Cell-culture laboratories need a water-jacketed CO2 incubator that keeps dishes, flasks and plates at 37 °C in humid air with 5% CO2, for weeks on end. Staff look at the cultures many times a day and must not lose the gas each time. A power cut must not chill the cells, and a failed controller must not cook them. Shelves and their supports come out without tools and stand steam at 121 °C. The rest of the chamber and the control face are wiped with 70% ethanol. Rooms are at 18 to 30 °C. Some bays need doors hung on the left and some on the right, from one stock of pieces.

The maker is a sheet-metal cabinet shop that welds stainless steel. It will build 3,000 a year at a works cost of at most €2,800 each, with €300,000 for all tooling.

| Target | Limit |
|---|---|
| Outside, with all projections | 750 wide, 720 deep, 1,150 mm high |
| Mass, water in, no samples | 200 kg |
| Chamber | at least 165 L |
| Shelves | four, at least 420 x 420 mm, 23 kg each |
| Power cut, 20 °C room | at most 2 °C lost in the first hour |
| Cold start, 20 to 37 °C | 12 h |
| Mains | 230 V, IEC C14 inlet, at most 400 W |
| CO2 supply | 1 bar, 1/4 inch hose; 5% within 10 min |
| Chamber air | all through a HEPA filter every 2 min |
| Door | opens 120° or more, pull under 60 N |
| Any open door | bears 100 N down at its free edge |
| Test port | takes a size 6½ stopper |

The designer's answer:

**How much water**

The power cut and the cold start pull the jacket in opposite directions. A tank round this chamber has about 1.9 m² of wall on five sides. Behind 24 mm of felt at 0.04 W/mK it loses 3.2 W/K. With the door and edges I take 4.7 W/K, or 80 W at 37 °C in a 20 °C room.

A 27 mm gap, not quite full, holds 43.5 L. With the steel, that stores about 200 kJ/K, so the first hour without power costs 80 x 3,600 / 200,000 = 1.4 °C. A 15 mm gap holds some 24 L and would lose 2.4 °C, which fails. A 40 mm gap holds about 69 L. With a 150 W heater it needs 13 h from cold, which also fails. At 27 mm the start takes 200,000 x 17 / 110 W = 8.6 h. A 300 W heater would shorten that, but with the 100 W power supply at full load the cabinet would draw over 400 W.

The heater is a silicone mat, 500 x 400 mm, stuck under the tank so that warm water rises round the whole chamber.

**A tank that neither bulges nor floats**

The chamber is 541 x 681 x 508 mm inside, of 1 mm stainless 304, with 25 mm coves along its four edges from front to back for wiping. The jacket is 1.2 mm 304. The water presses with 0.07 bar at the bottom. That lifts the chamber floor (0.276 m²) with 1.9 kN, so the chamber must be held down as well as carried.

Eight folded stays, 570 mm long, join the chamber to the jacket: two below, two behind and two on each side. The widest strip left at the back, from weld to corner, is 215 mm, and it bows about 1.2 mm. Without stays, jacket and chamber would both need walls about 3 mm thick. That adds some 50 kg and breaks the 200 kg limit. The stays stop short of the corners, so water passes round their ends.

**A wet front and a magnetic front**

The outer door must close without a handed latch, so magnets in its gasket hold it. They do not hold on 304, and mild steel would rust if it closed the water tank. So there are two fronts. A 1.5 mm 304 sheet closes the tank, and a dry, painted 1.2 mm steel panel lies on it for the magnets. The warm tank front also heats the panel.

**Two doors, either hand**

A single insulated door would let the gas out at every look. The outer door is therefore a foam-filled steel shell, and behind it hangs a 5 mm toughened glass door. A 24 V film keeps the glass free of dew. A quarter-turn latch draws the glass 3 mm into a silicone lip.

The outer door weighs about 10 kg and drops over two stainless pins, 660 mm apart. With 100 N on its edge each pin takes 150 N sideways. At 10.3 mm from the collar, on a 5.92 mm pin, that gives 76 MPa.

Nuts and holes for both doors are on both sides of the cabinet, and nylon screws fill the spare ones. The glass pivots on two identical brackets.

**Air and gas through the ceiling**

The blower motor must stay out of the humid air but within reach. A rear motor would have to be reached through insulation and outer wall. In the ceiling, a welded well of 312 x 204 mm keeps the water away, and the blower plate comes down into the chamber when its wing nuts are undone. A lip seal closes the shaft.

The 89 mm wheel at 2,800 rpm has a tip speed of 13 m/s, good for about 200 Pa. It draws air up through a HEPA ring and sends it over a top duct and down behind two side ducts. The filter pulls off an O-ring by hand.

CO2 passes a filter and a normally shut valve with a 0.4 mm orifice. The chamber needs 187 x 0.05 = 9.4 L. I estimate 1.6 to 2 L/min, or 5 to 6 minutes. Two disc filters vent the chamber meanwhile.

**Shelves that lift out**

The side ducts carry 15 rows of lanced tabs at 35 mm pitch. Channels slide along the tabs and drop into their seats, with no screws. Each shelf is 470 mm square, of 1.2 mm 304 with 8 mm holes. Its 30 mm back edge runs under the channels' top flanges, so it cannot tip when drawn out. The humidity pan is drawn from 0.8 mm 304, holds 3 L and lies loose.

**Cabinet and console**

Only what meets water or chamber air, or is welded to the tank, needs stainless sheet. The outer wrap, base, deck and hood are painted DC01, which serves the cost limit. The electrical units sit on a deck above the tank, away from leaks. A second temperature probe and a guard relay, in series with the heater's own relay, cut the heat if the first probe or relay fails. One board switches both relays, so the mat also has its own thermostat and fuse.

The keys are embossed in one unbroken film, so the panel can be wiped.

**Making 3,000 a year**

Most of the sheet metal is laser-cut and folded; the shelves and side ducts, full of holes or tabs, are turret-punched. That needs few dedicated tools, but holes must stay clear of bends and welds need torch access. Other processes, and most of the tooling money, go where folding cannot make the shape:
- Injection moulds make the fascia, scroll, wheel, latch lever and badge, with draft and even walls.
- The door liner is thermoformed.
- The pan and chamber back are drawn, with generous radii.
- The gasket and stopper are moulded in silicone.
- Pins, bushes and bosses are turned.
- The glass frame, hinge leaves and door seals are cut from extruded profiles.

Glass, motor, filters, sensors, relays, valve, power supply and switches are bought.

**Order of assembly**

1. Weld chamber, stays, tank front, jacket, well and pipes, then the jacket sides. Plug weld the stays from outside and leak-test.
2. Add heater and felt. Lower the tank into the welded wrap and base, and screw its skids down.
3. Fit front panel, kick plate, deck and float switch.
4. From inside the chamber fit blower, sensor, scroll, ducts and filter, then stopper, channels, pan and shelves.
5. Fit gasket, glass door and latch, then the outer hinges.
6. Fit header with fascia, then the hood. Hang the outer door at 90°.

**Check against the brief**

- Outside: met. 671 wide over the hinges, 650 deep over the gas inlet, 1,008 high over the top screws.
- Mass: met, 166 kg with the jacket full, 169 kg with the pan.
- Chamber: met, 187 L before ducts and shelves.
- Shelves: size met, 470 x 470 mm. Load to be tested: the edges are stiff, but the perforated middle may sag several millimetres; it needs pressed ribs if the dishes tilt.
- Power cut: to be tested, estimated 1.4 °C.
- Cold start: to be tested, estimated 8.6 h.
- Mains: met, C14 inlet, about 265 W with supply losses.
- CO2: hose met. Filling time, and the filter and valve at 1 bar, to be tested.
- Air: to be tested. An estimated 170 L/min turns the chamber over in 1.1 min.
- Door: angle met, 180° for the outer door and 178° for the glass. Pull to be tested, estimated 35 N.
- Load on open doors: to be tested. The outer door's pins are safe, at 76 MPa against a yield of about 205 MPa for 304; the wrap's thin front flange, which the hinge pries on, is the doubt. Its bending has to be worked out before release, with backing plates added if it yields, and so have the glass door's brackets and glued frame.
- Test port: met, 31.8 mm bore, between the end diameters of a size 6½ stopper, about 34 and 27 mm.
- Either hand: not fully met, as the right-hand heater lead is still missing. The hinge pins are pressed in from the other end and the bumpers move across. A glass door hung on the right needs some 470 mm of heater lead from the board to its slot, where the left takes 290 mm. So every cabinet must come with a 250 mm extension lead, which makes 290 + 250 = 540 mm, and two tie mounts, one for the slack on the deck and one for the glass.
- Steam: met. Shelves and channels are plain 304 and lift out by hand.
- Wiping with ethanol: to be tested on the plastic parts.
- Controller failure: not met. If the board holds both relays on, the chamber settles 150 / 4.7 = 32 °C above the room, and the mat's thermostat guards only the mat. The 56 W glass film, held on by the same board, can alone add up to 56 / 4.7 = 12 °C, which makes 42 °C in a 30 °C room. Before release, a separate limit thermostat on the tank must break both the guard relay's coil and the film's supply; its setting has to be tested. Its place, its contacts and a type with little enough scatter have to be worked out, for it must stay shut at 37 °C and open before the cells suffer.
- Rooms at 18 and 30 °C: to be tested. At 18 °C the 150 W heater covers the loss of 4.7 x 19 = 89 W. At 30 °C only 4.7 x 7 = 33 W leaves, so the board must throttle the 56 W film; the power that still keeps the glass clear has to be worked out.
- Humid air for weeks: not shown. How long the 3 L pan lasts between refills has to be measured.
- Works cost and tooling: not costed. Both must be priced against €2,800 and €300,000 before release. Painted steel outside, folded parts and bought units serve them.

Some weak spots remain. Dry, the cabinet still weighs about 122 kg and needs a lift to place it. Its feet leave only 25 mm below, so before release the base must take bolt-on lifting bars. Their section, their nuts in the base and the way of their screws through the wrap have to be worked out for that weight. The first warm-up takes a night. Draining means removing the kick plate. The key film's 0.1 mm preload is smaller than the likely scatter of its parts, so some keys may have slight idle travel; the preload must be reset once that scatter is worked out. The model still lacks three things named above: the extension lead with its two tie mounts, the separate limit thermostat with its wiring, and the lifting bars with their fixings.

design.py (build123d, millimetres) builds the pieces and their assembly, and ends with product, the parts list, where each made piece names the folder of its shop programs. Its other words: bodies: what moves as one, the first standing still; joins: how the copies of a body hold; joints: a tree, each at 0 in the pose drawn; after: joints that move first; stops: copies that meet at the end of a range; followers: pushed along until they touch; springs: their two ends; cables: drawn only; order: each copy with the way it comes from, and how far; show: about six seconds of the product at work; gas: the working gas of a hot-air engine; along: threaded on before the wire is fixed; bends: pressed aside as the other moves; in_place: wound, tied or threaded where it sits; carries: the load of its use; yearly: how many are made in a year; spec: the ratings, loads, sizes and flows of such a product; harnesses: wires and cables with their ends, holds and runs, cut to length; fills: oil, gas, sand, potting or vacuum in a vessel, not drawn. Part 1 of 3:

FILE: design.py
"""Water-jacketed CO2 incubator, 184 L."""
from functools import cache
from math import cos, radians, sin, sqrt, tan

from build123d import *


# Cabinet: its front face is y = 0
WIDTH, DEPTH, SHEET, PLATE, HEAVY = 660, 567, 1.2, 2, 3
WRAP_Z0, WRAP_Z1, SEAM = 25, 876, 1
BASE_Z = WRAP_Z0 + HEAVY
FEET = [(x, y) for x in (-310, 310) for y in (24, 543)]
KICK_SCREWS = [(x, 44) for x in (-290, 290)]
PILOT, CLEAR = 3.2, 4.5  # for 4.2 tapping screws

# Chamber and jacket
ROOM_W, ROOM_H, ROOM_D, ROOM_Z, LINER, COVE = 541, 681, 508, 452.5, 1, 25
FLOOR, CEILING = ROOM_Z - ROOM_H / 2, ROOM_Z + ROOM_H / 2
PANEL_W, PANEL_Z0, PANEL_Z1 = 604, 62, 824.5
FRONT_WALL, LAP = 1.5, 6  # the tank's front, behind the panel
PANEL = SHEET + FRONT_WALL
MOUTH_W, MOUTH_H, MOUTH_R, MOUTH_Z = 490, 612, 50, 441
WATER, PLY, BACK_D = 27, 12, 16
ROOM_BACK = PANEL + ROOM_D + LINER
TANK_X, TANK_H, TANK_BACK = ROOM_W / 2 + LINER + WATER, ROOM_H + 2 * (LINER + WATER + SHEET), ROOM_BACK + WATER + SHEET
TANK_Z0, TANK_Z1 = ROOM_Z - TANK_H / 2, ROOM_Z + TANK_H / 2
SKID_X, SKID_Y, SKID_PITCH = 280, 280, 420
SKID_SCREWS = [(x, SKID_Y + y) for x in (-SKID_X, SKID_X) for y in (-SKID_PITCH / 2, SKID_PITCH / 2)]
STAY_X, STAY_Y, STAY_L, STAY_W = (-90, 90), (170, 340), 570, 15
PLUG_D, PLUG_IN, PLUGS = 6, 9, range(-250, 251, 100)  # plug welds along a stay's flange
WELL_AT, WELL_W, WELL_D = (66, 310), 312, 204
MAT_W, MAT_Y0, MAT_Y1, MAT, MAT_LEAD_X, CHASE_AT = 500, 125, 525, 1.5, -236, (-317, 553)  # the heater under the tank, and its lead's way up
FLOAT_AT, BOSS_H = (285, 480), 34
PORT_X, PORT_Z, PORT_D, PORT_WALL, PORT_HOLE = -210, 708, 35, 1.6, 40  # access port, 31.8 bore for a silicone stopper
PIPE_D, PIPE_BEND, SPUD_D, SPUD_H = 10, 20, 20, 8
FILL_BARB, CUP_D, CUP_DEEP = 30, 21, 14  # a barb for 3/8 inch hose, sunk in a cup
# Pipes: x, the front end's y and z, and the y and z where it meets the jacket
FILL, VENT, DRAIN = (250, 22, 863, 60, TANK_Z1), (195, -8, 859, 60, TANK_Z1), (207, 38, 46, 80, TANK_Z0)

# Air system
FAN_X, FAN_Y, WHEEL_D, WHEEL_H, BLADES = 125, 310, 89, 38, 24
PLATE_AT, PLATE_W, PLATE_D, HATCH_AT, HATCH_W, HATCH_D = (105, FAN_Y), 220, 180, (100, FAN_Y), 170, 130
PLATE_STUDS = [(PLATE_AT[0] + x, FAN_Y + y) for x in (-98, 0, 98) for y in (-78, 0, 78) if x or y]
GASKET, SQUEEZED, GLAND, GLAND_D = 3, 2.1, 2, 12
PLATE_Z, GASKET_Z = CEILING - SQUEEZED - PLATE, CEILING - (SQUEEZED + GASKET) / 2
SENSOR_AT, SENSOR_PITCH = (-52, FAN_Y), 64
SENSOR_STUDS = [(SENSOR_AT[0], FAN_Y + y) for y in (-SENSOR_PITCH / 2, SENSOR_PITCH / 2)]
MOTOR_SCREWS, EARS = [(0, -19), (0, 19)], [(-64, 50), (72, -44)]  # about the fan's axis
PORTS_X = 35
POSTS, PROBES, GAS_AT, SAMPLE_AT = [(PORTS_X, 255), (PORTS_X, 365)], [(PORTS_X, 328), (PORTS_X, 346)], (PORTS_X, 279), (PORTS_X, 304)
SCROLL_H, RING_Z, HUB_TOP, HUB_H, CLIP = 56, -66, -8, 14, 0.7  # down from the blower plate
DUCT_Z = PLATE_Z - SCROLL_H

# Shelving
DUCT_X, DUCT_Y, DUCT_D, DUCT_H, DUCT_WALL, DUCT_FLANGE, DUCT_NICK, DUCT_TOP, DUCT_VENT = 237, 246, 480, 619, 1.5, 32, 23, 20, (340, 48)
TAB_X, TAB_W, TAB_L, TAB_H, TAB_PITCH, TAB_ROWS = 200, 12, 12, 2.7, 35, 15
FIRST_LEVEL, HOOK, HOOK_DROP, HOOK_SLOT, HOOK_W = 170, 20, 2, 3.6, TAB_W + 1
TAB_Y = FIRST_LEVEL - FLOOR + HOOK + TAB_L / 2 - LINER - DUCT_WALL * (0.5 + sqrt(0.5))  # the channel's slot seats on the tab's ramp
LEVELS = [FIRST_LEVEL + TAB_PITCH * row for row in (1, 4, 7, 10)]
CHANNEL_L, SHELF, SHELF_RIM, SHELF_BACK, SHELF_LIP = 472, 470, 14, 30, 12
SHELF_Y = DUCT_Y - CHANNEL_L / 2 - 2 * SHEET + SHELF / 2
PERF_D, PERF_PITCH, PERF_COUNT = 8, (20, 17), (21, 25)
PAN_W, PAN_D, PAN_H, PAN_RIM, PAN_WALL, PAN_Y = 332, 272, 48, 10, 0.8, 190

# Glass door
PANE_W, PANE_H, PANE, PANE_Y, LIP_FOLD = 522, 646, 5, -6, 3
COAT, JACK_X, JACK_Y, JACK_H, GLASS_TIE_Y = 0.2, -242, 250, 7, 296  # the glass heater and its sockets
FRAME_W, FRAME_H, RAIL_W, RAIL_D, RAIL_WALL = 528, 652, 10, 8, 1.5
FRAME_Y = PANE_Y - PANE / 2
PIVOT_X, PIVOT_Y, SOCKET_D, PIN_D, PIVOT_D = -271, -11.5, 10, 6, 5.9
SOCKET_AT, SOCKET_DEEP = (PIVOT_X + FRAME_W / 2, PIVOT_Y - FRAME_Y), 25
BRACKET_X, BRACKET_PITCH, BRACKET_Z, BRACKET_DROP = -237, 38, FRAME_H / 2 + 2, 13
BRACKET_PINS = [(s * (BRACKET_X - PIVOT_X), PIVOT_Y) for s in (-1, 1)]
LATCH_X, LATCH_PITCH, LATCH_OUT, LEVER_H, RAMP, WAVE = 278, 38, RAIL_D / 2 - FRAME_Y, 7.5, LIP_FOLD + 0.5, 0.5
STOP_AT, STOP_D = (0, 8.3), 4
KNOB_AT, KNOB_TAP, KNOB_HOLE = (225, -50), 11, 8
PIVOT_HOLES = [(BRACKET_X + x, MOUTH_Z + s * (BRACKET_Z + BRACKET_DROP)) for s in (-1, 1) for x in (-BRACKET_PITCH / 2, BRACKET_PITCH / 2)]
LATCH_HOLES = [(LATCH_X, MOUTH_Z + z) for z in (-LATCH_PITCH / 2, LATCH_PITCH / 2)]
SPARE_HOLES = [(-x, z) for x, z in PIVOT_HOLES + LATCH_HOLES]  # spare, for hinges on the right

# Outer door
DOOR_W, DOOR_H, DOOR_Z, DOOR_GAP, DOOR_EDGE, DOOR_RETURN, DOOR_R, DOOR_SLOPE = 658, 829, 456.5, 12, 47, 298, 2600, 7
DOOR_APEX = DOOR_EDGE + DOOR_W / 2 * tan(radians(DOOR_SLOPE))
DOOR_CROWN = DOOR_APEX - DOOR_R * (1 / cos(radians(DOOR_SLOPE)) - 1)
SEAL_W, SEAL_H, SEAL, SEAL_D, RECESS_D, LINER_WALL = 602, 783, 13, 10.3, 22, 2
HINGE_X, HINGE_Y, HINGE_Z, LEAF_H, LEAF, LEAF_HOLE, COLLAR = -331, -6, (90, 750), 40, 3, 16, 2
BUMPER_Y, POUR_D, POUR_Z, DOOR_NUT = 24, 10, 13, 9
LEAF_SCREWS = [(HINGE_X + LEAF_HOLE, z + s * LEAF_H / 4) for z in HINGE_Z for s in (-1, 1)]
DOOR_SCREWS = [(s * x, z + LEAF_H + COLLAR) for s in (1, -1) for x, z in LEAF_SCREWS]  # the last four are spare, for hinges on the right
BADGE_X, BADGE_Z, BADGE_W, BADGE_H = -270, 838, 96, 43

CONSOLE_W, CONSOLE_H, CONSOLE_Z, FASCIA_CROWN, FASCIA_R, WALL = 668, 120, 943, 62, 3300, 3
HOOD_X, TOP, DECK_Z = CONSOLE_W / 2 - 0.5, CONSOLE_Z + CONSOLE_H / 2, 854
DECK_X, DECK_REAR = WIDTH / 2 - SHEET - 0.5, DEPTH - SHEET - 0.3  # it drops into the coated wrap
OVERLAY_W, OVERLAY_H, RECESS_Z, FILM, EMBOSS, GROOVE_Y = 291, 72, 56, 0.3, 1, 22
SQUARE_KEYS, SQUARE_KEY = [(-121.5, 0), (-80.5, 0), (34.5, 0)], (18, 12.5)
ARROW_KEYS, ARROW_KEY = [((-34, -21), 180), ((-11.5, -21), 0), ((34.5, 18), 90), ((34.5, -18), 270)], (18.5, 11.5)
KEYS, KEY_TRAVEL = SQUARE_KEYS + [spot for spot, _ in ARROW_KEYS], 0.3
KEY_SIZES = 3 * [SQUARE_KEY] + [ARROW_KEY[::-1] if angle % 180 else ARROW_KEY for _, angle in ARROW_KEYS]
MESSAGE_AT, MESSAGE, READOUTS, READOUT = (-23, 0), (78.5, 13), [(97.5, 13.5), (97.5, -13.5)], (38.5, 18)
LAMPS = [(-50 + 18 * k, 17) for k in range(4)] + [(70, y) for _, y in READOUTS]
ALARMS = [(SQUARE_KEYS[0][0] + 5.5 * k, 17) for k in (-1, 0, 1)]
KEY_STEM, KEY_PRELOAD = 13, 0.1  # the stems lift the film's keys so far
PCB, DISPLAY_BOARD, DISPLAY_Z = 1.6, (280, 66), RECESS_Z + EMBOSS + KEY_PRELOAD - KEY_STEM
DISPLAY_SCREWS = [(-101, 18), (-101, -18), (-56, -22), (12, -22), (54, 20), (131, 0)]
FASCIA_SCREWS = [(x, y) for x in (-312, 312) for y in (-38, 38)]
HEADER_SCREWS, WRAP_SCREWS, REAR_SCREWS = [(-277, 868), (277, 868)], [(-317, 866), (317, 866)], [(-200, 868), (200, 868)]
HOOD_SCREWS, TOP_SCREWS = [(-200, 990), (200, 990)], [(-234, 22), (234, 22)]
DOOR_SWITCH_AT, SAMPLE_PORT_AT, CORD_AT, CORD_D, ROCKER_AT = (-216, 864), (218, 866), (-274, 828.5), 6.5, (60, 957)
SUPPLY_AT, RELAY_AT, GUARD_AT, VALVE_AT, VALVE_PORT = (-230, 250), (-170, 440), (-160, 365), (235, 420), 34
INLET_AT, ALARM_AT, GAS_INLET_AT = (-230, 930), (290, 930), (VALVE_AT[0], DECK_Z + VALVE_PORT)  # on the rear wall
INLET_BODY, ALARM_BODY, BREAKER_BODY = (27.2, 31.2, 40), (20, 10, 16), (22, 30, 24)
ROCKER_SUNK, ROCKER_TILT, TRUNNION_D, TRUNNION_L = 2, 10, 2.5, 20
CLICK_D, CLICK_SEAT, CLICK_SPRING, CLICK_NOSE, RIDGE_SLOPE = 4, 3, 8, 14, 20  # the spring's seat lies above the rocker's axis, the centre of the plunger's nose below it
RIDGE_Z = -ROCKER_SUNK - (CLICK_NOSE * cos(radians(ROCKER_TILT + RIDGE_SLOPE)) + CLICK_D / 2) / cos(radians(RIDGE_SLOPE))
HOSE_Y, HOSE_L = VALVE_AT[1] + 38.5, 97
DECK_STUDS = EARTH_AT, UNITS_EARTH_AT, BOND_AT, TANK_BOND_AT = [(-150, 530), (-150, 500), (-255, 130), (-20, 430)]
HOOD_STUD_AT, HEADER_STUD_AT, TANK_STUD_AT, LOCK = (215, 930), (-225, 950), (-55, 366), 0.8
SUPPLY_FEET, RELAY_FEET, VALVE_FEET = [(-55, 0), (55, 0)], [(0, -23.8), (0, 23.8)], [(-20, 0), (20, 0)]
CONTROL_AT, CONTROL_BOARD, CONTROL_Z, RIBBON_X = (-40, 130), (150, 100), DECK_Z - SHEET + 8, -79
CONTROL_SCREWS = [(x, y) for x in (-70, 0, 70) for y in (-45, 45)]
TIES = [(-305, 150, 0), (-305, 300, 0), (-240, 400, 0), (-115, 290, 0), (-58, 218, 0), (-22, 218, 0), (70, 205, 90), (265, 325, 0), (-190, 75, 90), (210, 205, 90), (-305, 480, 0)]  # x, y, turn
TIE_H = 4.5

FRONT, REAR, DOWN, LEFT = Rot(90, 0, 0), Rot(-90, 0, 0), Rot(180, 0, 0), Rot(0, -90, 0)  # where a piece's z points
ON, UNDER, CUT = (Align.CENTER, Align.CENTER, Align.MIN), (Align.CENTER, Align.CENTER, Align.MAX), Mode.SUBTRACT


def about(centre, spots):
    return [(centre[0] + x, centre[1] + y) for x, y in spots]


UNIT_SCREWS = about(SUPPLY_AT, SUPPLY_FEET) + about(RELAY_AT, RELAY_FEET) + about(GUARD_AT, RELAY_FEET) + about(VALVE_AT, VALVE_FEET)


def upright(y=0, z=0):
    """The plane across x and z at y; heights on it count from z."""
    return Plane((0, y, z), (1, 0, 0), (0, -1, 0))


def level(z=0):
    return Plane.XY.offset(z)


def facing(spots, y, way=FRONT):
    return [Pos(x, y, z) * way for x, z in spots]


def lying(spots, z, way=Rot()):
    return [Pos(x, y, z) * way for x, y in spots]


def holes(plane, diameter, spots, reach=5):
    with Locations(*[plane.location * Pos(x, y) for x, y in spots]):
        Cylinder(diameter / 2, 2 * reach, mode=CUT)


def block(x0, x1, y0, y1, z0, z1, mode=Mode.ADD):
    with Locations((min(x0, x1), y0, z0)):
        Box(abs(x1 - x0), y1 - y0, z1 - z0, align=Align.MIN, mode=mode)


def folded(plane, points, wall, length, radii=None):
    """Bent sheet, centred on the plane: the points run anticlockwise along its outside."""
    with BuildPart() as strip:
        with BuildSketch(plane):
            with BuildLine():
                FilletPolyline(*points, radius=radii or 2 * wall)
                offset(amount=wall, side=Side.LEFT)
            make_face()
        extrude(amount=length / 2, both=True)
    return strip.part


def turned(*points):
    """A round piece from its half section, as (radius, z)."""
    with BuildPart() as piece:
        with BuildSketch(Plane.XZ):
            Polygon(*points, align=None)
        revolve(axis=Axis.Z)
    return piece.part


def stepped(*steps, bore=0):
    """A round piece from (diameter, from z, to z)."""
    with BuildPart() as piece:
        for diameter, z0, z1 in steps:
            with Locations((0, 0, z0)):
                Cylinder(diameter / 2, z1 - z0, align=ON)
        if bore:
            holes(Plane.XY, bore, [(0, 0)], 100)
    return piece.part


def slab(width, height, radius, z0, z1, draft=0):
    with BuildPart() as piece:
        with BuildSketch(level(z0)):
            RectangleRounded(width, height, radius)
        extrude(amount=z1 - z0, taper=draft)
    return piece.part


def bowed(width, height, corner, z0, crown, radius):
    """A drafted slab whose top is bowed across its width."""
    with BuildPart() as piece:
        add(slab(width, height, corner, z0, crown + 2, 1))
        with Locations(Pos(0, 0, crown - radius) * FRONT * Rot(0, 0, -90)):
            Cylinder(radius, height + 10, mode=Mode.INTERSECT)
    return piece.part


# Tank: heights count from the middle of the chamber

def face_frame(y, wall, lap):
    with BuildPart() as frame:
        with BuildSketch(upright(y, -ROOM_Z)):
            with Locations((0, PANEL_Z0)):
                RectangleRounded(PANEL_W + 2 * lap, PANEL_Z1 + lap - PANEL_Z0, 1, align=(Align.CENTER, Align.MIN))
            with Locations((0, MOUTH_Z)):
                RectangleRounded(MOUTH_W, MOUTH_H, MOUTH_R, mode=CUT)
            with Locations(*PIVOT_HOLES, *LATCH_HOLES, *SPARE_HOLES):
                Circle(2.75, mode=CUT)
        extrude(amount=-wall)
    return frame.part


def make_front_panel():
    return face_frame(0, SHEET, 0)


def make_tank_front():
    """Closes chamber and jacket, and laps behind wrap and header, which sets the tank flush."""
    with BuildPart() as front:
        add(face_frame(SHEET, FRONT_WALL, LAP))
        with Locations(*facing([(s * CORD_AT[0], CORD_AT[1] - ROOM_Z) for s in (1, -1)], 0)):
            Box(14, 10, 10, mode=CUT)
    return front.part


def make_chamber_shell():
    with BuildPart() as shell:
        with BuildSketch(upright(PANEL)):
            RectangleRounded(ROOM_W + 2 * LINER, ROOM_H + 2 * LINER, COVE + LINER)
            RectangleRounded(ROOM_W, ROOM_H, COVE, mode=CUT)
        extrude(amount=PANEL + BACK_D - ROOM_BACK)
        with Locations((*HATCH_AT, 0)):
            add(slab(HATCH_W, HATCH_D, 8, 0, ROOM_H), mode=CUT)
        holes(level(ROOM_H / 2), 4, PLATE_STUDS + SENSOR_STUDS + [TANK_STUD_AT])
        holes(level(ROOM_H / 2), 32, [SENSOR_AT])
    return shell.part


def make_chamber_back():
    with BuildPart() as back:
        add(slab(ROOM_W + 2 * LINER, ROOM_H + 2 * LINER, COVE + LINER, 0, BACK_D))
        fillet(back.faces().sort_by(Axis.Z)[0].edges(), BACK_D - 3)
        offset(amount=-LINER, openings=back.faces().sort_by(Axis.Z)[-1])
        holes(Plane.XY, PORT_D + 0.2, [(PORT_X, PORT_Z - ROOM_Z)])
    return back.part


def make_jacket():
    top = TANK_H / 2
    with BuildPart() as jacket:
        add(folded(Plane.YZ, [(PANEL, -top), (TANK_BACK, -top), (TANK_BACK, top), (PANEL, top)], SHEET, 2 * TANK_X))
        with Locations((*WELL_AT, 0)):
            add(slab(WELL_W + 0.2, WELL_D + 0.2, 13.1, 0, TANK_H), mode=CUT)
        holes(level(top), 20.1, [FLOAT_AT])
        holes(level(-top), PLUG_D, [(x, y + PLUG_IN) for x in PLUGS for y in STAY_Y])
        holes(upright(TANK_BACK), PLUG_D, [(x - PLUG_IN, z) for x in STAY_X for z in PLUGS])
        for x, _, _, y, z in (FILL, VENT, DRAIN):
            holes(level(z - ROOM_Z), PIPE_D - 2, [(x, y)])
        holes(upright(TANK_BACK, -ROOM_Z), PORT_D + 0.2, [(PORT_X, PORT_Z)])
    return jacket.part


def make_jacket_side():
    with BuildPart() as side:
        with BuildSketch(Plane.YZ) as outline:
            with Locations((PANEL, 0)):
                Rectangle(TANK_BACK - PANEL, TANK_H, align=(Align.MIN, Align.CENTER))
            fillet(outline.vertices().group_by(Axis.X)[-1], 2 * SHEET)
        extrude(amount=SHEET / 2, both=True)
        holes(Plane.YZ, PLUG_D, [(y + PLUG_IN, z) for y in STAY_Y for z in PLUGS])
    return side.part


def make_well():
    """Keeps the water off the motor and the sensor."""
    with BuildPart() as well:
        with BuildSketch():
            RectangleRounded(WELL_W, WELL_D, 13)
            offset(amount=-LINER, mode=CUT)
        extrude(amount=WATER + 4)
    return well.part


def make_stay():
    """Ties chamber to jacket against the head of water, and carries the chamber; the water passes round its ends."""
    return folded(Plane.YZ, [(STAY_W, WATER), (0, WATER), (0, 0), (STAY_W, 0)], SHEET, STAY_L)


def make_skid():
    high = TANK_Z0 - BASE_Z
    with BuildPart() as skid:
        add(folded(Plane.XZ, [(-18, 0), (TANK_X - SKID_X, 0), (TANK_X - SKID_X, high)], PLATE, SKID_PITCH + 60))
        holes(Plane.XY, 6.4, [(0, -SKID_PITCH / 2), (0, SKID_PITCH / 2)])
    return skid.part


def make_access_tube():
    return stepped((PORT_D, 0, 54), bore=PORT_D - 2 * PORT_WALL)


def make_boss():
    """Tapped M16 x 1.5 for the float switch."""
    with BuildPart() as boss:
        add(stepped((20, -SHEET, 0), (24, 0, BOSS_H), bore=14.5))
        holes(level(BOSS_H), 16, [(0, 0)], 14)
    return boss.part


def make_spud():
    """Spreads a pipe's load on the jacket."""
    return stepped((SPUD_D, 0, SPUD_H), bore=PIPE_D)


def pipe(x, y0, z0, y1, z1):
    with BuildPart() as tube:
        with BuildLine(Plane.YZ):
            FilletPolyline((0, 0), (y1 - y0, 0), (y1 - y0, z1 - z0), radius=PIPE_BEND)
        with BuildSketch(Plane.XZ):
            Circle(PIPE_D / 2)
            Circle(PIPE_D / 2 - 1, mode=CUT)
        sweep()
    return tube.part


def make_fill_pipe():
    return pipe(*FILL)


def make_vent_pipe():
    return pipe(*VENT)


def make_drain_pipe():
    return pipe(*DRAIN)



def make_side_blanket():
    return slab(TANK_BACK - 14, TANK_H + 4 * PLY - 8, 3, 0, PLY)


def make_bottom_blanket():
    with BuildPart() as blanket:
        block(4 - TANK_X, TANK_X - 4, 14, TANK_BACK, 0, PLY)
        block(DRAIN[0] - 14, DRAIN[0] + 14, 0, DRAIN[3] + 14, 0, PLY, CUT)
        block(MAT_LEAD_X - 24, MAT_LEAD_X + 17, MAT_Y1 - 28, TANK_BACK, 0, PLY, CUT)
    return blanket.part


def make_rear_blanket():
    """Leaves the cabinet's corner free for the heater's lead."""
    with BuildPart() as blanket:
        add(slab(2 * TANK_X + 20, TANK_H + 4 * PLY - 8, 3, 0, PLY))
        holes(Plane.XY, PORT_HOLE + 1, [(PORT_X, ROOM_Z - PORT_Z)], PLY)
        block(-WIDTH / 2, MAT_LEAD_X + 17, TANK_H / 2 - 6, TANK_H, 0, PLY, CUT)
    return blanket.part


def make_top_blanket():
    with BuildPart() as blanket:
        block(-TANK_X, TANK_X, 24, TANK_BACK, 0, PLY)
        with Locations(WELL_AT):
            add(slab(WELL_W + 6, WELL_D + 6, 16, 0, PLY), mode=CUT)
        block(VENT[0] - 14, FILL[0] + 14, 0, FILL[3] + 14, 0, PLY, CUT)
        block(FLOAT_AT[0] - 17, WIDTH / 2, FLOAT_AT[1] - 16, FLOAT_AT[1] + 16, 0, PLY, CUT)
    return blanket.part


def make_well_blanket():
    """Three plies keep the dry patch of the ceiling, and the sensor, above the dew point."""
    with BuildPart() as blanket:
        with BuildSketch():
            with Locations(WELL_AT):
                RectangleRounded(WELL_W - 4, WELL_D - 4, 11)
            for diameter, spot in ((60, (FAN_X, FAN_Y)), (29, SENSOR_AT), (31, SAMPLE_AT)):
                with Locations(spot):
                    Circle(diameter / 2, mode=CUT)
            with Locations((PORTS_X, (GAS_AT[1] + PROBES[1][1]) / 2)):
                SlotCenterToCenter(PROBES[1][1] - GAS_AT[1], 14, rotation=90, mode=CUT)
            with Locations((TANK_STUD_AT[0] + 22, TANK_STUD_AT[1])):
                SlotCenterToCenter(44, 14, mode=CUT)
        extrude(amount=PLY)
    return blanket.part


# Cabinet

def make_wrap():
    x, edge = WIDTH / 2, PANEL_W / 2 + SEAM
    with BuildPart() as wrap:
        add(folded(level((WRAP_Z0 + WRAP_Z1) / 2), [(edge, 0), (x, 0), (x, DEPTH), (-x, DEPTH), (-x, 0), (-edge, 0)], SHEET, WRAP_Z1 - WRAP_Z0))
        holes(upright(), 5.4, [(s * x, z) for x, z in LEAF_SCREWS for s in (1, -1)])
        holes(upright(), CLEAR, WRAP_SCREWS)
        holes(upright(DEPTH), CLEAR, REAR_SCREWS)
        holes(upright(DEPTH), PORT_HOLE, [(PORT_X, PORT_Z)])
    return wrap.part


def make_base():
    x, high = WIDTH / 2 - SHEET, PANEL_Z0 - WRAP_Z0 - 1
    with BuildPart() as base:
        add(folded(upright(DEPTH / 2), [(-x, 28), (-x, 0), (x, 0), (x, 28)], HEAVY, DEPTH - 16))
        add(folded(Plane.YZ, [(SHEET, high), (SHEET, 0), (DEPTH - SHEET, 0), (DEPTH - SHEET, 28)], HEAVY, PANEL_W - 4))
        block(DRAIN[0] - 18, DRAIN[0] + 18, 0, 8, 0, high, CUT)
        holes(Plane.XY, 9, FEET)
        holes(Plane.XY, 6.5, SKID_SCREWS)
        holes(upright(0, -WRAP_Z0), 5.4, KICK_SCREWS)
    return base.part


def make_kick_plate():
    with BuildPart() as plate:
        block(-PANEL_W / 2, PANEL_W / 2, 0, SHEET, 0, PANEL_Z0 - WRAP_Z0 - SEAM)
        holes(upright(0, -WRAP_Z0), CLEAR, KICK_SCREWS)
    return plate.part


def make_deck():
    """Floor and rear wall of the console, with an ear for the breaker."""
    x, rear, high = DECK_X, DECK_REAR, TOP - 3 - DECK_Z
    with BuildPart() as deck:
        add(folded(upright(DEPTH / 2), [(-x, 46), (-x, -SHEET), (x, -SHEET), (x, 46)], SHEET, DEPTH - 10))
        add(folded(Plane.YZ, [(SHEET, 21), (SHEET, -SHEET), (rear, -SHEET), (rear, high)], SHEET, WIDTH - 10))
        block(-HOOD_X + 2, HOOD_X - 2, rear - SHEET, rear, 24, high)
        block(-x, SHEET - x, 5, 135, 24, ROCKER_AT[1] - DECK_Z + 28)
        block(-266, 266, 0, 22, -5, 25, CUT)
        block(VENT[0] - 10, 266, 0, FILL[3] + 12, -5, 25, CUT)
        with Locations(WELL_AT):
            add(slab(WELL_W - 30, WELL_D - 60, 15, -5, 5), mode=CUT)
        holes(Plane.XY, 27, [FLOAT_AT])
        holes(Plane.XY, 10.2, [CHASE_AT])
        holes(Plane.XY, 4.2, about(CONTROL_AT, CONTROL_SCREWS))
        holes(Plane.XY, 4, DECK_STUDS)
        holes(Plane.XY, PILOT, UNIT_SCREWS)
        holes(upright(0, -DECK_Z), PILOT, HEADER_SCREWS + WRAP_SCREWS)
        holes(upright(rear, -DECK_Z), PILOT, REAR_SCREWS + HOOD_SCREWS)
        holes(upright(rear, -DECK_Z), 10.2, [GAS_INLET_AT])
        wall, ear = upright(rear, -DECK_Z), Plane((-x, 0, -DECK_Z), (0, 1, 0), (1, 0, 0))
        for plane, spot, (wide, tall, _) in ((wall, INLET_AT, INLET_BODY), (wall, ALARM_AT, ALARM_BODY), (ear, ROCKER_AT, BREAKER_BODY)):
            with Locations(plane.location * Pos(*spot)):
                Box(wide + 0.2, tall + 0.2, 5, mode=CUT)
    return deck.part


def make_header():
    """Closes the cabinet's front above the panel, and carries the fascia."""
    top, foot, face = CONSOLE_H / 2 - SHEET, PANEL_Z1 + SEAM - CONSOLE_Z, upright(0, -CONSOLE_Z)
    with BuildPart() as header:
        add(folded(Plane.YZ, [(40, top), (0, top), (0, WRAP_Z1 + 1 - CONSOLE_Z)], SHEET, CONSOLE_W - 6))
        block(-PANEL_W / 2, PANEL_W / 2, 0, SHEET, foot, 0)
        block(RIBBON_X - 20, RIBBON_X + 20, 0, SHEET, -55, -10, CUT)
        with BuildSketch(face):
            with Locations(*[(s * CORD_AT[0], CORD_AT[1] - CORD_D / 2) for s in (1, -1)]):  # the right-hand slot is spare
                SlotCenterToCenter(CORD_D, CORD_D, rotation=90)
        extrude(amount=-SHEET, mode=CUT)
        holes(face, CLEAR, HEADER_SCREWS)
        holes(face, 19, [(-FILL[0], FILL[2])])
        holes(face, CUP_D, [(FILL[0], FILL[2])])
        holes(face, 4, [HEADER_STUD_AT])
        holes(face, PIPE_D + 3, [(VENT[0], VENT[2])])
        holes(face, 10.2, [SAMPLE_PORT_AT])
        holes(face, 12.2, [DOOR_SWITCH_AT])
        holes(upright(), CLEAR, FASCIA_SCREWS)
        holes(level(top), 8.7, TOP_SCREWS)
    return header.part


def make_hood():
    z, reach = CONSOLE_H / 2, DEPTH - 3.5
    with BuildPart() as hood:
        add(folded(upright(reach / 2), [(HOOD_X, -z), (HOOD_X, z), (-HOOD_X, z), (-HOOD_X, -z)], SHEET, reach))
        add(folded(Plane.YZ, [(DEPTH, z - 22), (DEPTH, z), (DEPTH - 20, z)], SHEET, WIDTH))
        with BuildSketch(Plane.YZ):
            with Locations((420, -8)), GridLocations(18, 0, 11, 1):
                SlotOverall(56, 3, rotation=90)
        extrude(amount=WIDTH, both=True, mode=CUT)
        block(-HOOD_X, SHEET - HOOD_X, ROCKER_AT[0] - 15, ROCKER_AT[0] + 15, -z, ROCKER_AT[1] - CONSOLE_Z + 19, CUT)  # lifts off past the breaker
        holes(Plane.YZ.offset(-HOOD_X), 4, [(HOOD_STUD_AT[0], HOOD_STUD_AT[1] - CONSOLE_Z)])
        holes(level(z), 6.6, TOP_SCREWS)
        holes(upright(DEPTH, -CONSOLE_Z), CLEAR, HOOD_SCREWS)
    return hood.part


# Fascia and controls: z points at the user

def key_outline(arrow, grow=0):
    long, wide = (size + 2 * grow for size in (ARROW_KEY if arrow else SQUARE_KEY))
    with BuildSketch() as key:
        if arrow:
            SlotOverall(long, wide)
            with Locations((-long / 4, 0)):
                RectangleRounded(long / 2, wide, 1.5 + grow)
        else:
            RectangleRounded(long, wide, 1.5 + grow)
    return key.sketch


def key_outlines(grow):
    with BuildSketch() as keys:
        with Locations(*SQUARE_KEYS):
            add(key_outline(False, grow))
        with Locations(*[Location(spot, angle) for spot, angle in ARROW_KEYS]):
            add(key_outline(True, grow))
    return keys.sketch


def display_windows(grow):
    with BuildSketch() as windows:
        for (wide, high), spots in ((MESSAGE, [MESSAGE_AT]), (READOUT, READOUTS)):
            with Locations(*spots):
                RectangleRounded(wide + 2 * grow, high + 2 * grow, 1)
    return windows.sketch


def make_fascia():
    floor = RECESS_Z - WALL
    with BuildPart() as fascia:
        add(bowed(CONSOLE_W, CONSOLE_H, 3, 0, FASCIA_CROWN, FASCIA_R))
        fillet(fascia.faces().sort_by(Axis.Z)[-1].edges(), 2)
        add(bowed(CONSOLE_W - 2 * WALL, CONSOLE_H - 2 * WALL, 2, 0, FASCIA_CROWN - WALL, FASCIA_R - WALL), mode=CUT)
        with BuildPart() as pad:
            add(slab(OVERLAY_W + 4, OVERLAY_H + 4, 2, floor, FASCIA_CROWN, -30))
            for spots, z, diameter in ((DISPLAY_SCREWS, DISPLAY_Z, 6), (FASCIA_SCREWS, 0, 8.4)):
                with Locations(*lying(spots, z)):
                    Cone(diameter / 2, diameter / 2 + (RECESS_Z - z) / 100, RECESS_Z - z, align=ON)
            add(bowed(CONSOLE_W, CONSOLE_H, 3, 0, FASCIA_CROWN - 1.5, FASCIA_R), mode=Mode.INTERSECT)
        add(slab(OVERLAY_W + 0.6, OVERLAY_H + 0.6, 0.6, RECESS_Z, FASCIA_CROWN + 1, -30), mode=CUT)
        with BuildSketch(Plane.YZ):
            with Locations((-GROOVE_Y, FASCIA_CROWN), (GROOVE_Y, FASCIA_CROWN)):
                Polygon((-0.4, -0.9), (0.4, -0.9), (1.6, 0.5), (-1.6, 0.5), align=None)
        revolve(axis=Axis((0, 0, FASCIA_CROWN - FASCIA_R), (0, 1, 0)), mode=CUT)
        with BuildSketch(level(floor)):
            add(display_windows(1))
            for spot, (wide, high) in zip(KEYS, KEY_SIZES):
                with Locations(spot):
                    RectangleRounded(wide + 0.8, high + 0.8, 0.5)
            with Locations(*LAMPS):
                SlotOverall(8, 5)
            with Locations(ALARMS[1]):
                RectangleRounded(18, 10, 2)
        extrude(amount=WALL, mode=CUT)
        holes(level(DISPLAY_Z), 2.3, DISPLAY_SCREWS, floor - DISPLAY_Z)
        with Locations(*FASCIA_SCREWS):
            add(turned((0, 0), (2.7, 0), (2.4, 23), (1.75, 24), (1.6, 43), (0, 43)), mode=CUT)
    return fascia.part


def make_window():
    """One unbroken smoked film that seals the panel; the keys are embossed in it, and press on the switches' stems."""
    with BuildPart() as window:
        add(slab(OVERLAY_W, OVERLAY_H, 1, 0, FILM))
        extrude(level(FILM) * key_outlines(0), EMBOSS, taper=30)
        extrude(key_outlines(-0.15), EMBOSS, taper=30, mode=CUT)
    return window.part


def make_overlay():
    with BuildPart() as overlay:
        with BuildSketch():
            RectangleRounded(OVERLAY_W, OVERLAY_H, 1)
            add([key_outlines(0.3), display_windows(0)], mode=CUT)
            with Locations(*LAMPS):
                SlotOverall(7, 2.5, mode=CUT)
            with Locations(*ALARMS):
                SlotOverall(10, 2.2, rotation=62, mode=CUT)
        extrude(amount=FILM)
    return overlay.part


def board(size, screws):
    with BuildPart() as bare:
        add(slab(*size, 2, 0, PCB))
        holes(Plane.XY, 3.2, screws)
    return bare.part


def make_display_board():
    return board(DISPLAY_BOARD, DISPLAY_SCREWS)


def make_control_board():
    return board(CONTROL_BOARD, CONTROL_SCREWS)


# Outer door: heights count from its middle

def door_points():
    half = [(-DOOR_RETURN, -DOOR_GAP), (-DOOR_W / 2, -DOOR_GAP), (-DOOR_W / 2, -DOOR_EDGE)]
    return half + [(0, -DOOR_APEX)] + [(-x, y) for x, y in half[::-1]], [3, 3, DOOR_R, 3, 3]


def make_door_skin():
    points, radii = door_points()
    with BuildPart() as skin:
        add(folded(Plane.XY, points, SHEET, DOOR_H, radii))
        holes(upright(-DOOR_GAP, -DOOR_Z), 5.4, DOOR_SCREWS)
    return skin.part


def door_section(inset):
    points, radii = door_points()
    with BuildSketch() as section:
        with BuildLine():
            FilletPolyline(*points, radius=radii)
            Line(points[-1], points[0])
        make_face()
        offset(amount=-inset)
    return section.sketch


def make_door_cap():
    """The foam goes in through the hole of one cap, and the air leaves through the other's."""
    with BuildPart() as cap:
        with BuildSketch():
            add(door_section(SHEET + 0.1))
            with Locations((0, -DOOR_GAP)):
                Rectangle(2 * DOOR_RETURN + 2, 8, mode=CUT)
        extrude(amount=-SHEET)
        add(folded(Plane.YZ, [(-DOOR_GAP, -33), (-DOOR_GAP, 0), (-30, 0)], SHEET, 2 * DOOR_RETURN - 1))
        holes(upright(-DOOR_GAP), POUR_D, [(0, -POUR_Z)])
    return cap.part


def recess(grow):
    """The hollow that makes room for the glass door."""
    with BuildPart() as hollow:
        add(slab(SEAL_W - 2 * SEAL + 2 * grow, SEAL_H - 2 * SEAL + 2 * grow, 10 + grow, 0, RECESS_D + grow, 3))
        fillet(hollow.faces().sort_by(Axis.Z)[-1].edges(), 3 + grow)
    return hollow.part


def make_door_liner():
    with BuildPart() as liner:
        add([slab(SEAL_W, SEAL_H, 2, 0, LINER_WALL), recess(LINER_WALL)])
        add(recess(0), mode=CUT)
    return liner.part


def make_door_foam():
    with BuildPart() as foam:
        extrude(REAR * door_section(SHEET), DOOR_H / 2 - SHEET, both=True)
        holes(level(DOOR_GAP + SHEET), 8, about((0, -DOOR_Z), DOOR_SCREWS), DOOR_NUT)
        with Locations((0, 0, DOOR_GAP - LINER_WALL)):
            add(recess(LINER_WALL), mode=CUT)
    return foam.part


def seal_section():
    """The magnet strip in the pocket draws it on to the cabinet, and the folded bellows follows; it is no squeezed seal."""
    x = SEAL / 2
    with BuildSketch() as section:
        Polygon((0, 0), (x, 0), (x, 1), (x - 2.5, 3.5), (x, 6), (x, SEAL_D), (0, SEAL_D), align=None)
        fillet(section.vertices().group_by(Axis.Y)[-1].sort_by(Axis.X)[-1], 1)
        Polygon((0, 1), (x - 0.7, 1), (x - 3.2, 3.5), (x - 0.7, 6), (0, 6), align=None, mode=CUT)
        mirror(about=Plane.YZ)
        with Locations((0, SEAL_D - 2)):
            Rectangle(10, 3, mode=CUT)
    return section.sketch


def door_seal(length):
    with BuildPart() as seal:
        extrude(Plane.YZ * seal_section(), length / 2, both=True)
        with BuildSketch():
            Trapezoid(length, SEAL, 45)
        extrude(amount=SEAL_D, mode=Mode.INTERSECT)
    return seal.part


def make_end_seal():
    return door_seal(SEAL_W)


def make_side_seal():
    return door_seal(SEAL_H)


def make_badge():
    with BuildPart() as badge:
        add(bowed(BADGE_W, BADGE_H, 5, -1, 3, DOOR_R + 3))
        fillet(badge.faces().sort_by(Axis.Z)[-1].edges(), 1.5)
        add(bowed(BADGE_W + 10, BADGE_H + 10, 5, -2, 0, DOOR_R), mode=CUT)
    return badge.part


def leaf_section():
    with BuildSketch() as section:
        Circle(5.5)
        Polygon((0, 0), (4, 0), (7, -HINGE_Y - LEAF), (LEAF_HOLE + 11, -HINGE_Y - LEAF), (LEAF_HOLE + 11, -HINGE_Y), (2, -HINGE_Y), (0, 5), align=None)
    return section.sketch


def make_hinge_leaf():
    with BuildPart() as leaf:
        extrude(leaf_section(), LEAF_H / 2, both=True)
        holes(Plane.XY, PIN_D, [(0, 0)], LEAF_H)
        holes(upright(-HINGE_Y), CLEAR, [(LEAF_HOLE, -LEAF_H / 4), (LEAF_HOLE, LEAF_H / 4)])
    return leaf.part


def make_hinge_pin():
    """Pressed into the cabinet's leaf, from its other end for a right-hand hinge; the door's leaf drops over it."""
    tight, free = PIN_D / 2 + 0.015, PIN_D / 2 - 0.04
    return turned((0, -20), (tight - 0.4, -20), (tight, -19), (tight, 0), (5, 0), (5, COLLAR - 0.8), (free, COLLAR - 0.8), (free, 21), (free - 0.8, 23), (0, 23))


# Glass door: z points at the user

def make_glass_pane():
    """Bought cut, ground, drilled and then toughened."""
    with BuildPart() as pane:
        add(slab(PANE_W, PANE_H, 3, 0, PANE))
        holes(Plane.XY, KNOB_HOLE, [KNOB_AT], PANE)
    return pane.part


def rail_section(socket=False):
    """Open toward +x, with its back on x = 0."""
    with BuildSketch() as section:
        RectangleRounded(RAIL_W, RAIL_D, 0.5, align=(Align.MIN, Align.CENTER))
        with Locations((RAIL_WALL, -0.2)):
            Rectangle(RAIL_W, PANE + 0.4, align=(Align.MIN, Align.CENTER), mode=CUT)
        if socket:
            with Locations((0, -1.5)):
                Rectangle(2.6, 4)
            with Locations(SOCKET_AT):
                Circle(SOCKET_D / 2 + 1.9)
                Circle(SOCKET_D / 2 - 0.2, mode=CUT)
    return section.sketch


def rail(length, socket=False):
    with BuildPart() as bar:
        extrude(rail_section(socket), length / 2, both=True)
    return bar.part


def make_hinge_stile():
    """Its socket is reamed at both ends for the bushes."""
    with BuildPart() as stile:
        add(rail(FRAME_H, True))
        for s in (-1, 1):
            holes(level(s * FRAME_H / 2), SOCKET_D, [SOCKET_AT], SOCKET_DEEP)
    return stile.part


def make_latch_stile():
    return rail(FRAME_H)


def make_rail():
    return rail(FRAME_W - 2 * RAIL_W)


def bush(length, shoulder):
    r, bore = SOCKET_D / 2 + 0.045, PIN_D / 2 + 0.05
    return turned((bore, -shoulder), (6.5, -shoulder), (6.5, 0), (r, 0), (r, length - shoulder - 1), (r - 0.4, length - shoulder), (bore, length - shoulder))


def make_lower_bush():
    return bush(25, 2)


def make_upper_bush():
    return bush(16, 1)


def make_pivot_bracket():
    """Has a pin hole at each end, so that it serves above and below."""
    pin = BRACKET_X - PIVOT_X
    with BuildPart() as bracket:
        add(folded(Plane.YZ, [(0, -23), (0, 0), (-19, 0)], HEAVY, 2 * pin + 18))
        block(9 - pin, pin - 9, -20, 1, -6.5, 1, CUT)
        holes(Plane.XY, 5, BRACKET_PINS)
        holes(upright(), 5.5, [(-BRACKET_PITCH / 2, -BRACKET_DROP), (BRACKET_PITCH / 2, -BRACKET_DROP)])
    return bracket.part


def make_pivot_pin():
    return turned((0, -HEAVY), (2.45, -HEAVY), (2.45, 0), (PIVOT_D / 2, 0), (PIVOT_D / 2, 12), (PIVOT_D / 2 - 0.6, 13), (0, 13))


def make_latch_plate():
    with BuildPart() as plate:
        add(slab(14, LATCH_PITCH + 14, 3, 0, HEAVY))
        holes(Plane.XY, 5.5, [(0, -LATCH_PITCH / 2), (0, LATCH_PITCH / 2)])
        holes(Plane.XY, 8.1, [(0, 0)])
        holes(Plane.XY, STOP_D, [STOP_AT])
    return plate.part


def make_latch_post():
    """Tapped M5 for the shoulder screw."""
    return stepped((8, 0, HEAVY), (12, HEAVY, LATCH_OUT - WAVE), bore=5)


def make_latch_lever():
    """The ramps under its arm draw the glass on to the gasket; its hub bears on the screw's head; two lugs meet the stop pin, shut and open."""
    with BuildPart() as lever:
        arm = [(0, 0), (1, 0), (6.5, RAMP), (6.5, RAMP + 1), (0, RAMP + 1)]
        with BuildSketch(Plane.YZ):
            Polygon(*arm, align=None)
            mirror(about=Plane.YZ)
        extrude(amount=-31)
        with Locations((-31, 0)):
            add(turned(*arm))
        add(turned((0, 0), (6.9, 0), (6.9, RAMP), (6.8, LEVER_H), (0, LEVER_H)))
        with Locations((-20.3, 0)):
            add(slab(29.4, 3.4, 1.6, RAMP + 1, 17, 1))
        block(STOP_D / 2, 6, 4, 9, -3, RAMP)
        block(-9, -4, -6, -STOP_D / 2, -3, RAMP)
        Cylinder(6.3, 3, align=UNDER, mode=CUT)
        holes(Plane.XY, 6.25, [(0, 0)], LEVER_H)
    return lever.part


def make_knob():
    with BuildPart() as knob:
        add(turned((0, 0), (6, 0), (6, 8), (10.5, 12), (10.5, 17), (0, 17)))
        holes(Plane.XY, 3.3, [(0, 0)], KNOB_TAP + 2)
        holes(Plane.XY, 4, [(0, 0)], KNOB_TAP)
    return knob.part


def make_inner_gasket():
    """Grips the rim of the opening; its feather lip leans inward and folds against the glass."""
    def ring(inner, outer, z0, z1, leans=(0, 0)):
        inside, outside = (slab(MOUTH_W + 2 * grow, MOUTH_H + 2 * grow, MOUTH_R + grow, z0, z1, lean) for grow, lean in zip((inner, outer), leans))
        add(outside - inside)

    with BuildPart() as gasket:
        ring(-2.5, 11, 0, 2)
        ring(-2.5, 0, -PANEL, 0)
        ring(-2.5, 4, -PANEL - 2, -PANEL)
        ring(5.2, 7, 2, LIP_FOLD - PANE_Y, (33, 40))
    return gasket.part

# Interior

def make_side_duct():
    half, rise = DUCT_D / 2, DUCT_WALL * (sqrt(0.5) - 0.5)
    tabs = [(x, TAB_Y + TAB_PITCH * row) for x in (-TAB_X, TAB_X) for row in range(TAB_ROWS)]
    with BuildPart() as tab:
        with BuildSketch(Plane.YZ):
            with Locations((-TAB_L / 2, 0)):
                end = TAB_L - TAB_H * (sqrt(2) - 1)
                Polygon((-1, -DUCT_WALL), (rise, -DUCT_WALL), (rise + TAB_H, TAB_H - DUCT_WALL), (end, TAB_H - DUCT_WALL), (end, TAB_H), (TAB_H - rise, TAB_H), (-rise, 0), (-1, 0), align=None)
        extrude(amount=TAB_W / 2, both=True)
    with BuildPart() as duct:
        add(folded(upright(DUCT_H / 2 - DUCT_TOP / 2), [(half, -DUCT_FLANGE), (half, 0), (-half, 0), (-half, -DUCT_FLANGE)], DUCT_WALL, DUCT_H - DUCT_TOP))
        with Locations(Pos(0, 0, -DUCT_FLANGE) * Rot(45, 0, 0)):  # clears the floor's cove
            Box(2 * DUCT_D, DUCT_NICK * sqrt(2), DUCT_NICK * sqrt(2), mode=CUT)
        block(4 - half, half - 4, 0, DUCT_H, -DUCT_WALL, 0)
        block(-DUCT_VENT[0] / 2, DUCT_VENT[0] / 2, 0, DUCT_VENT[1], -DUCT_WALL, 0, CUT)
        with Locations(*tabs):
            Box(TAB_W, TAB_L, 4 * DUCT_WALL, mode=CUT)
            add(tab.part)
    return duct.part


def make_channel():
    """Goes over the tabs by its windows, slides along and drops into its seats, where the slots' lower edges hold it down. The tabs lie above the shelf's side rims."""
    top, passage = SHELF_BACK + 1 + LINER, HOOK - HOOK_DROP
    with BuildPart() as channel:
        add(folded(Plane.XZ, [(15, top), (0, top), (0, -LINER), (15, -LINER)], LINER, CHANNEL_L))
        for y in (-TAB_X - HOOK_W / 2, TAB_X - HOOK_W / 2):
            block(0, LINER, y, y + HOOK_W, passage - HOOK_SLOT, HOOK, CUT)
            block(0, LINER, y + HOOK_W, y + 2 * HOOK_W, passage - TAB_L - 1, passage, CUT)
    return channel.part


def perforations():
    (across, along), (columns, rows) = PERF_PITCH, PERF_COUNT
    return [((column - (columns - 1 - row % 2) / 2) * across, (row - (rows - 1) / 2) * along) for row in range(rows) for column in range(columns - row % 2)]


def make_shelf():
    """Sides and back turn up, and the back runs under the channels' top flanges against tipping; the front turns down and stops on the channels."""
    half, flat = SHELF / 2, SHELF - 7
    with BuildPart() as shelf:
        add(folded(Plane.XZ, [(-half, SHELF_RIM), (-half, 0), (half, 0), (half, SHELF_RIM)], SHEET, flat))
        add(folded(Plane.YZ, [(0, 0), (half, 0), (half, SHELF_BACK)], SHEET, flat))
        add(folded(Plane.YZ, [(0, SHEET), (-half, SHEET), (-half, -SHELF_LIP)], SHEET, flat))
        holes(Plane.XY, PERF_D, perforations())
    return shelf.part


def make_top_duct():
    """Its four ears lie over the side ducts, so that it cannot droop."""
    x, half, high = DUCT_X - 0.5, DUCT_D / 2 - 12, CEILING - 1.5 - DUCT_Z
    with BuildPart() as duct:
        add(folded(Plane.XZ, [(x, -16), (x, 0), (-x, 0), (-x, -16)], LINER, 2 * half - 60))
        for y in (3 - half, half - 28):
            block(-x - 4.5, x + 4.5, y, y + 25, -LINER, 0)
        add(folded(Plane.YZ, [(-half, high), (-half, -LINER), (half, -LINER), (half, high)], LINER, 2 * x - 6))
        holes(Plane.XY, 61, [(FAN_X, FAN_Y - DUCT_Y)])
        holes(Plane.XY, CLEAR, about((0, -DUCT_Y), POSTS))
    return duct.part


def pan_form(grow):
    """The pan's hollow (0) or its outside (one wall), under a slab that forms the rim."""
    with BuildPart() as form:
        add(slab(PAN_W + 2 * grow, PAN_D + 2 * grow, 32 + grow, PAN_H - grow, PAN_WALL - grow, 3))
        fillet(form.faces().sort_by(Axis.Z)[0].edges(), 10 + grow)
        block(-PAN_W, PAN_W, -PAN_D, PAN_D, PAN_H - grow, PAN_H + 20)
        rim = [edge for edge in form.edges().filter_by_position(Axis.Z, PAN_H - grow - 0.01, PAN_H - grow + 0.01) if edge.length < 1.5 * PAN_D]
        fillet(rim, 4.8 - grow)
    return form.part


def make_humidity_pan():
    with BuildPart() as pan:
        add(pan_form(PAN_WALL))
        add(pan_form(0), mode=CUT)
        add(slab(PAN_W + 2 * PAN_RIM, PAN_D + 2 * PAN_RIM, 32 + PAN_RIM, -1, PAN_H + 1), mode=Mode.INTERSECT)
    return pan.part


def make_blower_plate():
    with BuildPart() as plate:
        with Locations(PLATE_AT):
            add(slab(PLATE_W, PLATE_D, 8, 0, PLATE))
        holes(Plane.XY, CLEAR, PLATE_STUDS + POSTS + about((FAN_X, FAN_Y), MOTOR_SCREWS))
        holes(Plane.XY, 4, about((FAN_X, FAN_Y), EARS))
        holes(Plane.XY, 8, [(FAN_X, FAN_Y)])
        holes(Plane.XY, 10.2, [GAS_AT, SAMPLE_AT, *PROBES])
    return plate.part


def make_plate_gasket():
    with BuildPart() as gasket:
        with Locations(PLATE_AT):
            add(slab(PLATE_W, PLATE_D, 8, 0, GASKET))
        with Locations(HATCH_AT):
            add(slab(HATCH_W, HATCH_D, 8, 0, GASKET), mode=CUT)
        holes(Plane.XY, CLEAR, PLATE_STUDS)
    return gasket.part


def sensor_flange(thick):
    with BuildPart() as flange:
        add(slab(44, SENSOR_PITCH + 20, 6, 0, thick))
        holes(Plane.XY, CLEAR, [(0, -SENSOR_PITCH / 2), (0, SENSOR_PITCH / 2)])
    return flange.part


def make_sensor_gasket():
    with BuildPart() as gasket:
        add(sensor_flange(GASKET))
        holes(Plane.XY, 32, [(0, 0)])
    return gasket.part


def make_spacer_plate():
    """Lies between motor and plate, and holds the shaft's lip seal."""
    with BuildPart() as spacer:
        add(stepped((52, 0, GLAND), bore=GLAND_D))
        holes(Plane.XY, CLEAR, MOTOR_SCREWS)
    return spacer.part


def volute(grow, depth):
    with BuildPart() as solid:
        with BuildSketch() as outline:
            with BuildLine():
                CenterArc((4, 0), 55 + grow, 0, 180)
                FilletPolyline((-51 - grow, 0), (-51 - grow, -64 - grow), (-5, -64 - grow), radius=4 + grow)
                CenterArc((-5, 0), 64 + grow, 270, 90)
            make_face()
        extrude(amount=depth, dir=(0, 0, -1), taper=1)
    return solid.part


def outlet():
    with BuildPart() as notch:
        with BuildSketch(Plane.YZ):
            Polygon((-56, 2 - SCROLL_H), (-18, 2 - SCROLL_H), (-15, 0), (-59, 0), align=None)
        extrude(amount=-60)
    return notch.part


def make_scroll():
    with BuildPart() as scroll:
        add(volute(2, SCROLL_H))
        with BuildSketch():
            SlotCenterPoint(tuple(sum(v) / 2 for v in zip(*EARS)), EARS[1], 16)
        extrude(amount=-3)
        add(turned((0, -SCROLL_H), (29.1, -SCROLL_H), (29, RING_Z + 2), (27, RING_Z + 2), (27, RING_Z - 2), (29, RING_Z - 2), (28.9, RING_Z - 5), (28, RING_Z - 7), (0, RING_Z - 7)))
        add(volute(0, SCROLL_H - 2), mode=CUT)
        add(turned((0, 0), (26.2, 0), (25.2, RING_Z - 7), (0, RING_Z - 7)), mode=CUT)
        add(outlet(), mode=CUT)
        holes(Plane.XY, CLEAR, EARS)
    return scroll.part


def d_section(play):
    with BuildSketch() as section:
        Circle(3 + play)
        with Locations((4 + play, 0)):
            Rectangle(4, 8, mode=CUT)
    return section.sketch


def make_blower_wheel():
    """Forward-curved blades, for turning clockwise as seen from above; a flat drives it, and its nut holds it against a clip."""
    tip = WHEEL_D / 2 - 1.2
    with BuildPart() as blade:
        with BuildSketch(level(-8)):
            with BuildLine():
                arc = ThreePointArc((34, 0), (39, -0.3), (tip - 0.2, -4))
            SlotArc(arc, 2)
        extrude(amount=WHEEL_H - 2, dir=(0, 0, -1), taper=0.6)
    with BuildPart() as wheel:
        add(turned((0, 0), (5.4, 0), (5.5, -6), (WHEEL_D / 2, -6), (WHEEL_D / 2, -8), (5.5, -8), (5.4, -HUB_H), (0, -HUB_H)))
        with PolarLocations(0, BLADES):
            add(blade.part)
        extrude(d_section(0.05), -HUB_H, mode=CUT)
    return wheel.part


def make_stopper():
    return turned((4.75, 0), (17, 0), (14, 25), (4.75, 25))


def make_fill_cap():
    return turned((5.5, -10.5), (7.2, -10.5), (7, 1.5), (0, 1.5), (0, 0), (5.5, 0))


def make_fill_grommet():
    """A cup in the header: the hose goes in over the whole barb, and drips run out at the front."""
    r, neck, floor = CUP_D / 2, PIPE_D / 2 - 0.15, -CUP_DEEP - 2
    return turned((r - 1.5, 2), (r + 2, 2), (r + 2, 0), (r, 0), (r, -SHEET), (r + 1, -SHEET), (r, -4), (r - 0.5, floor), (neck, floor), (neck, -CUP_DEEP), (r - 2, -CUP_DEEP))


# Bought parts

@cache
def screw(diameter, length):
    """Pan head with a cross recess."""
    head, high = {2.9: (5.5, 2.4), 3: (5.6, 2.4), 4: (8, 3.1), 4.2: (8, 3.5), 5: (9.5, 3.7), 6: (12, 4.6)}[diameter]
    with BuildPart() as piece:
        add(stepped((diameter, -length, 0), (head, 0, high)))
        fillet(piece.edges().sort_by(Axis.Z)[-1], high / 2)
        with Locations((0, 0, high)), PolarLocations(0, 2, angular_range=180):
            Box(head / 2, diameter / 5, high, mode=CUT)
    return piece.part


def hexagon(flats, z0, z1, bore=0):
    with BuildPart() as piece:
        with BuildSketch(level(z0)):
            RegularPolygon(flats / 2, 6, major_radius=False)
            if bore:
                Circle(bore / 2, mode=CUT)
        extrude(amount=z1 - z0)
    return piece.part


@cache
def clinch(thread):
    shank, body, high = {4: (5.4, 7.9, 2), 5: (6.4, 8.7, 2), 6: (8.7, 11, 4)}[thread]
    return stepped((shank, -0.9, 0), (body, 0, high), bore=thread)


def make_wing_nut():
    with BuildPart() as nut:
        with BuildSketch(Plane.XZ):
            Polygon((-3.5, 2), (3.5, 2), (10, 9.2), (7, 10.4), (2.5, 5.2), (-2.5, 5.2), (-7, 10.4), (-10, 9.2), align=None)
        extrude(amount=0.8, both=True)
        Cone(4, 3.2, 5.2, align=ON)
        holes(Plane.XY, 4, [(0, 0)], 6)
    return nut.part


def make_e_clip():
    with BuildPart() as clip:
        add(stepped((11, 0, CLIP), bore=5))
        block(0, 6, -2.05, 2.05, 0, CLIP, CUT)
    return clip.part
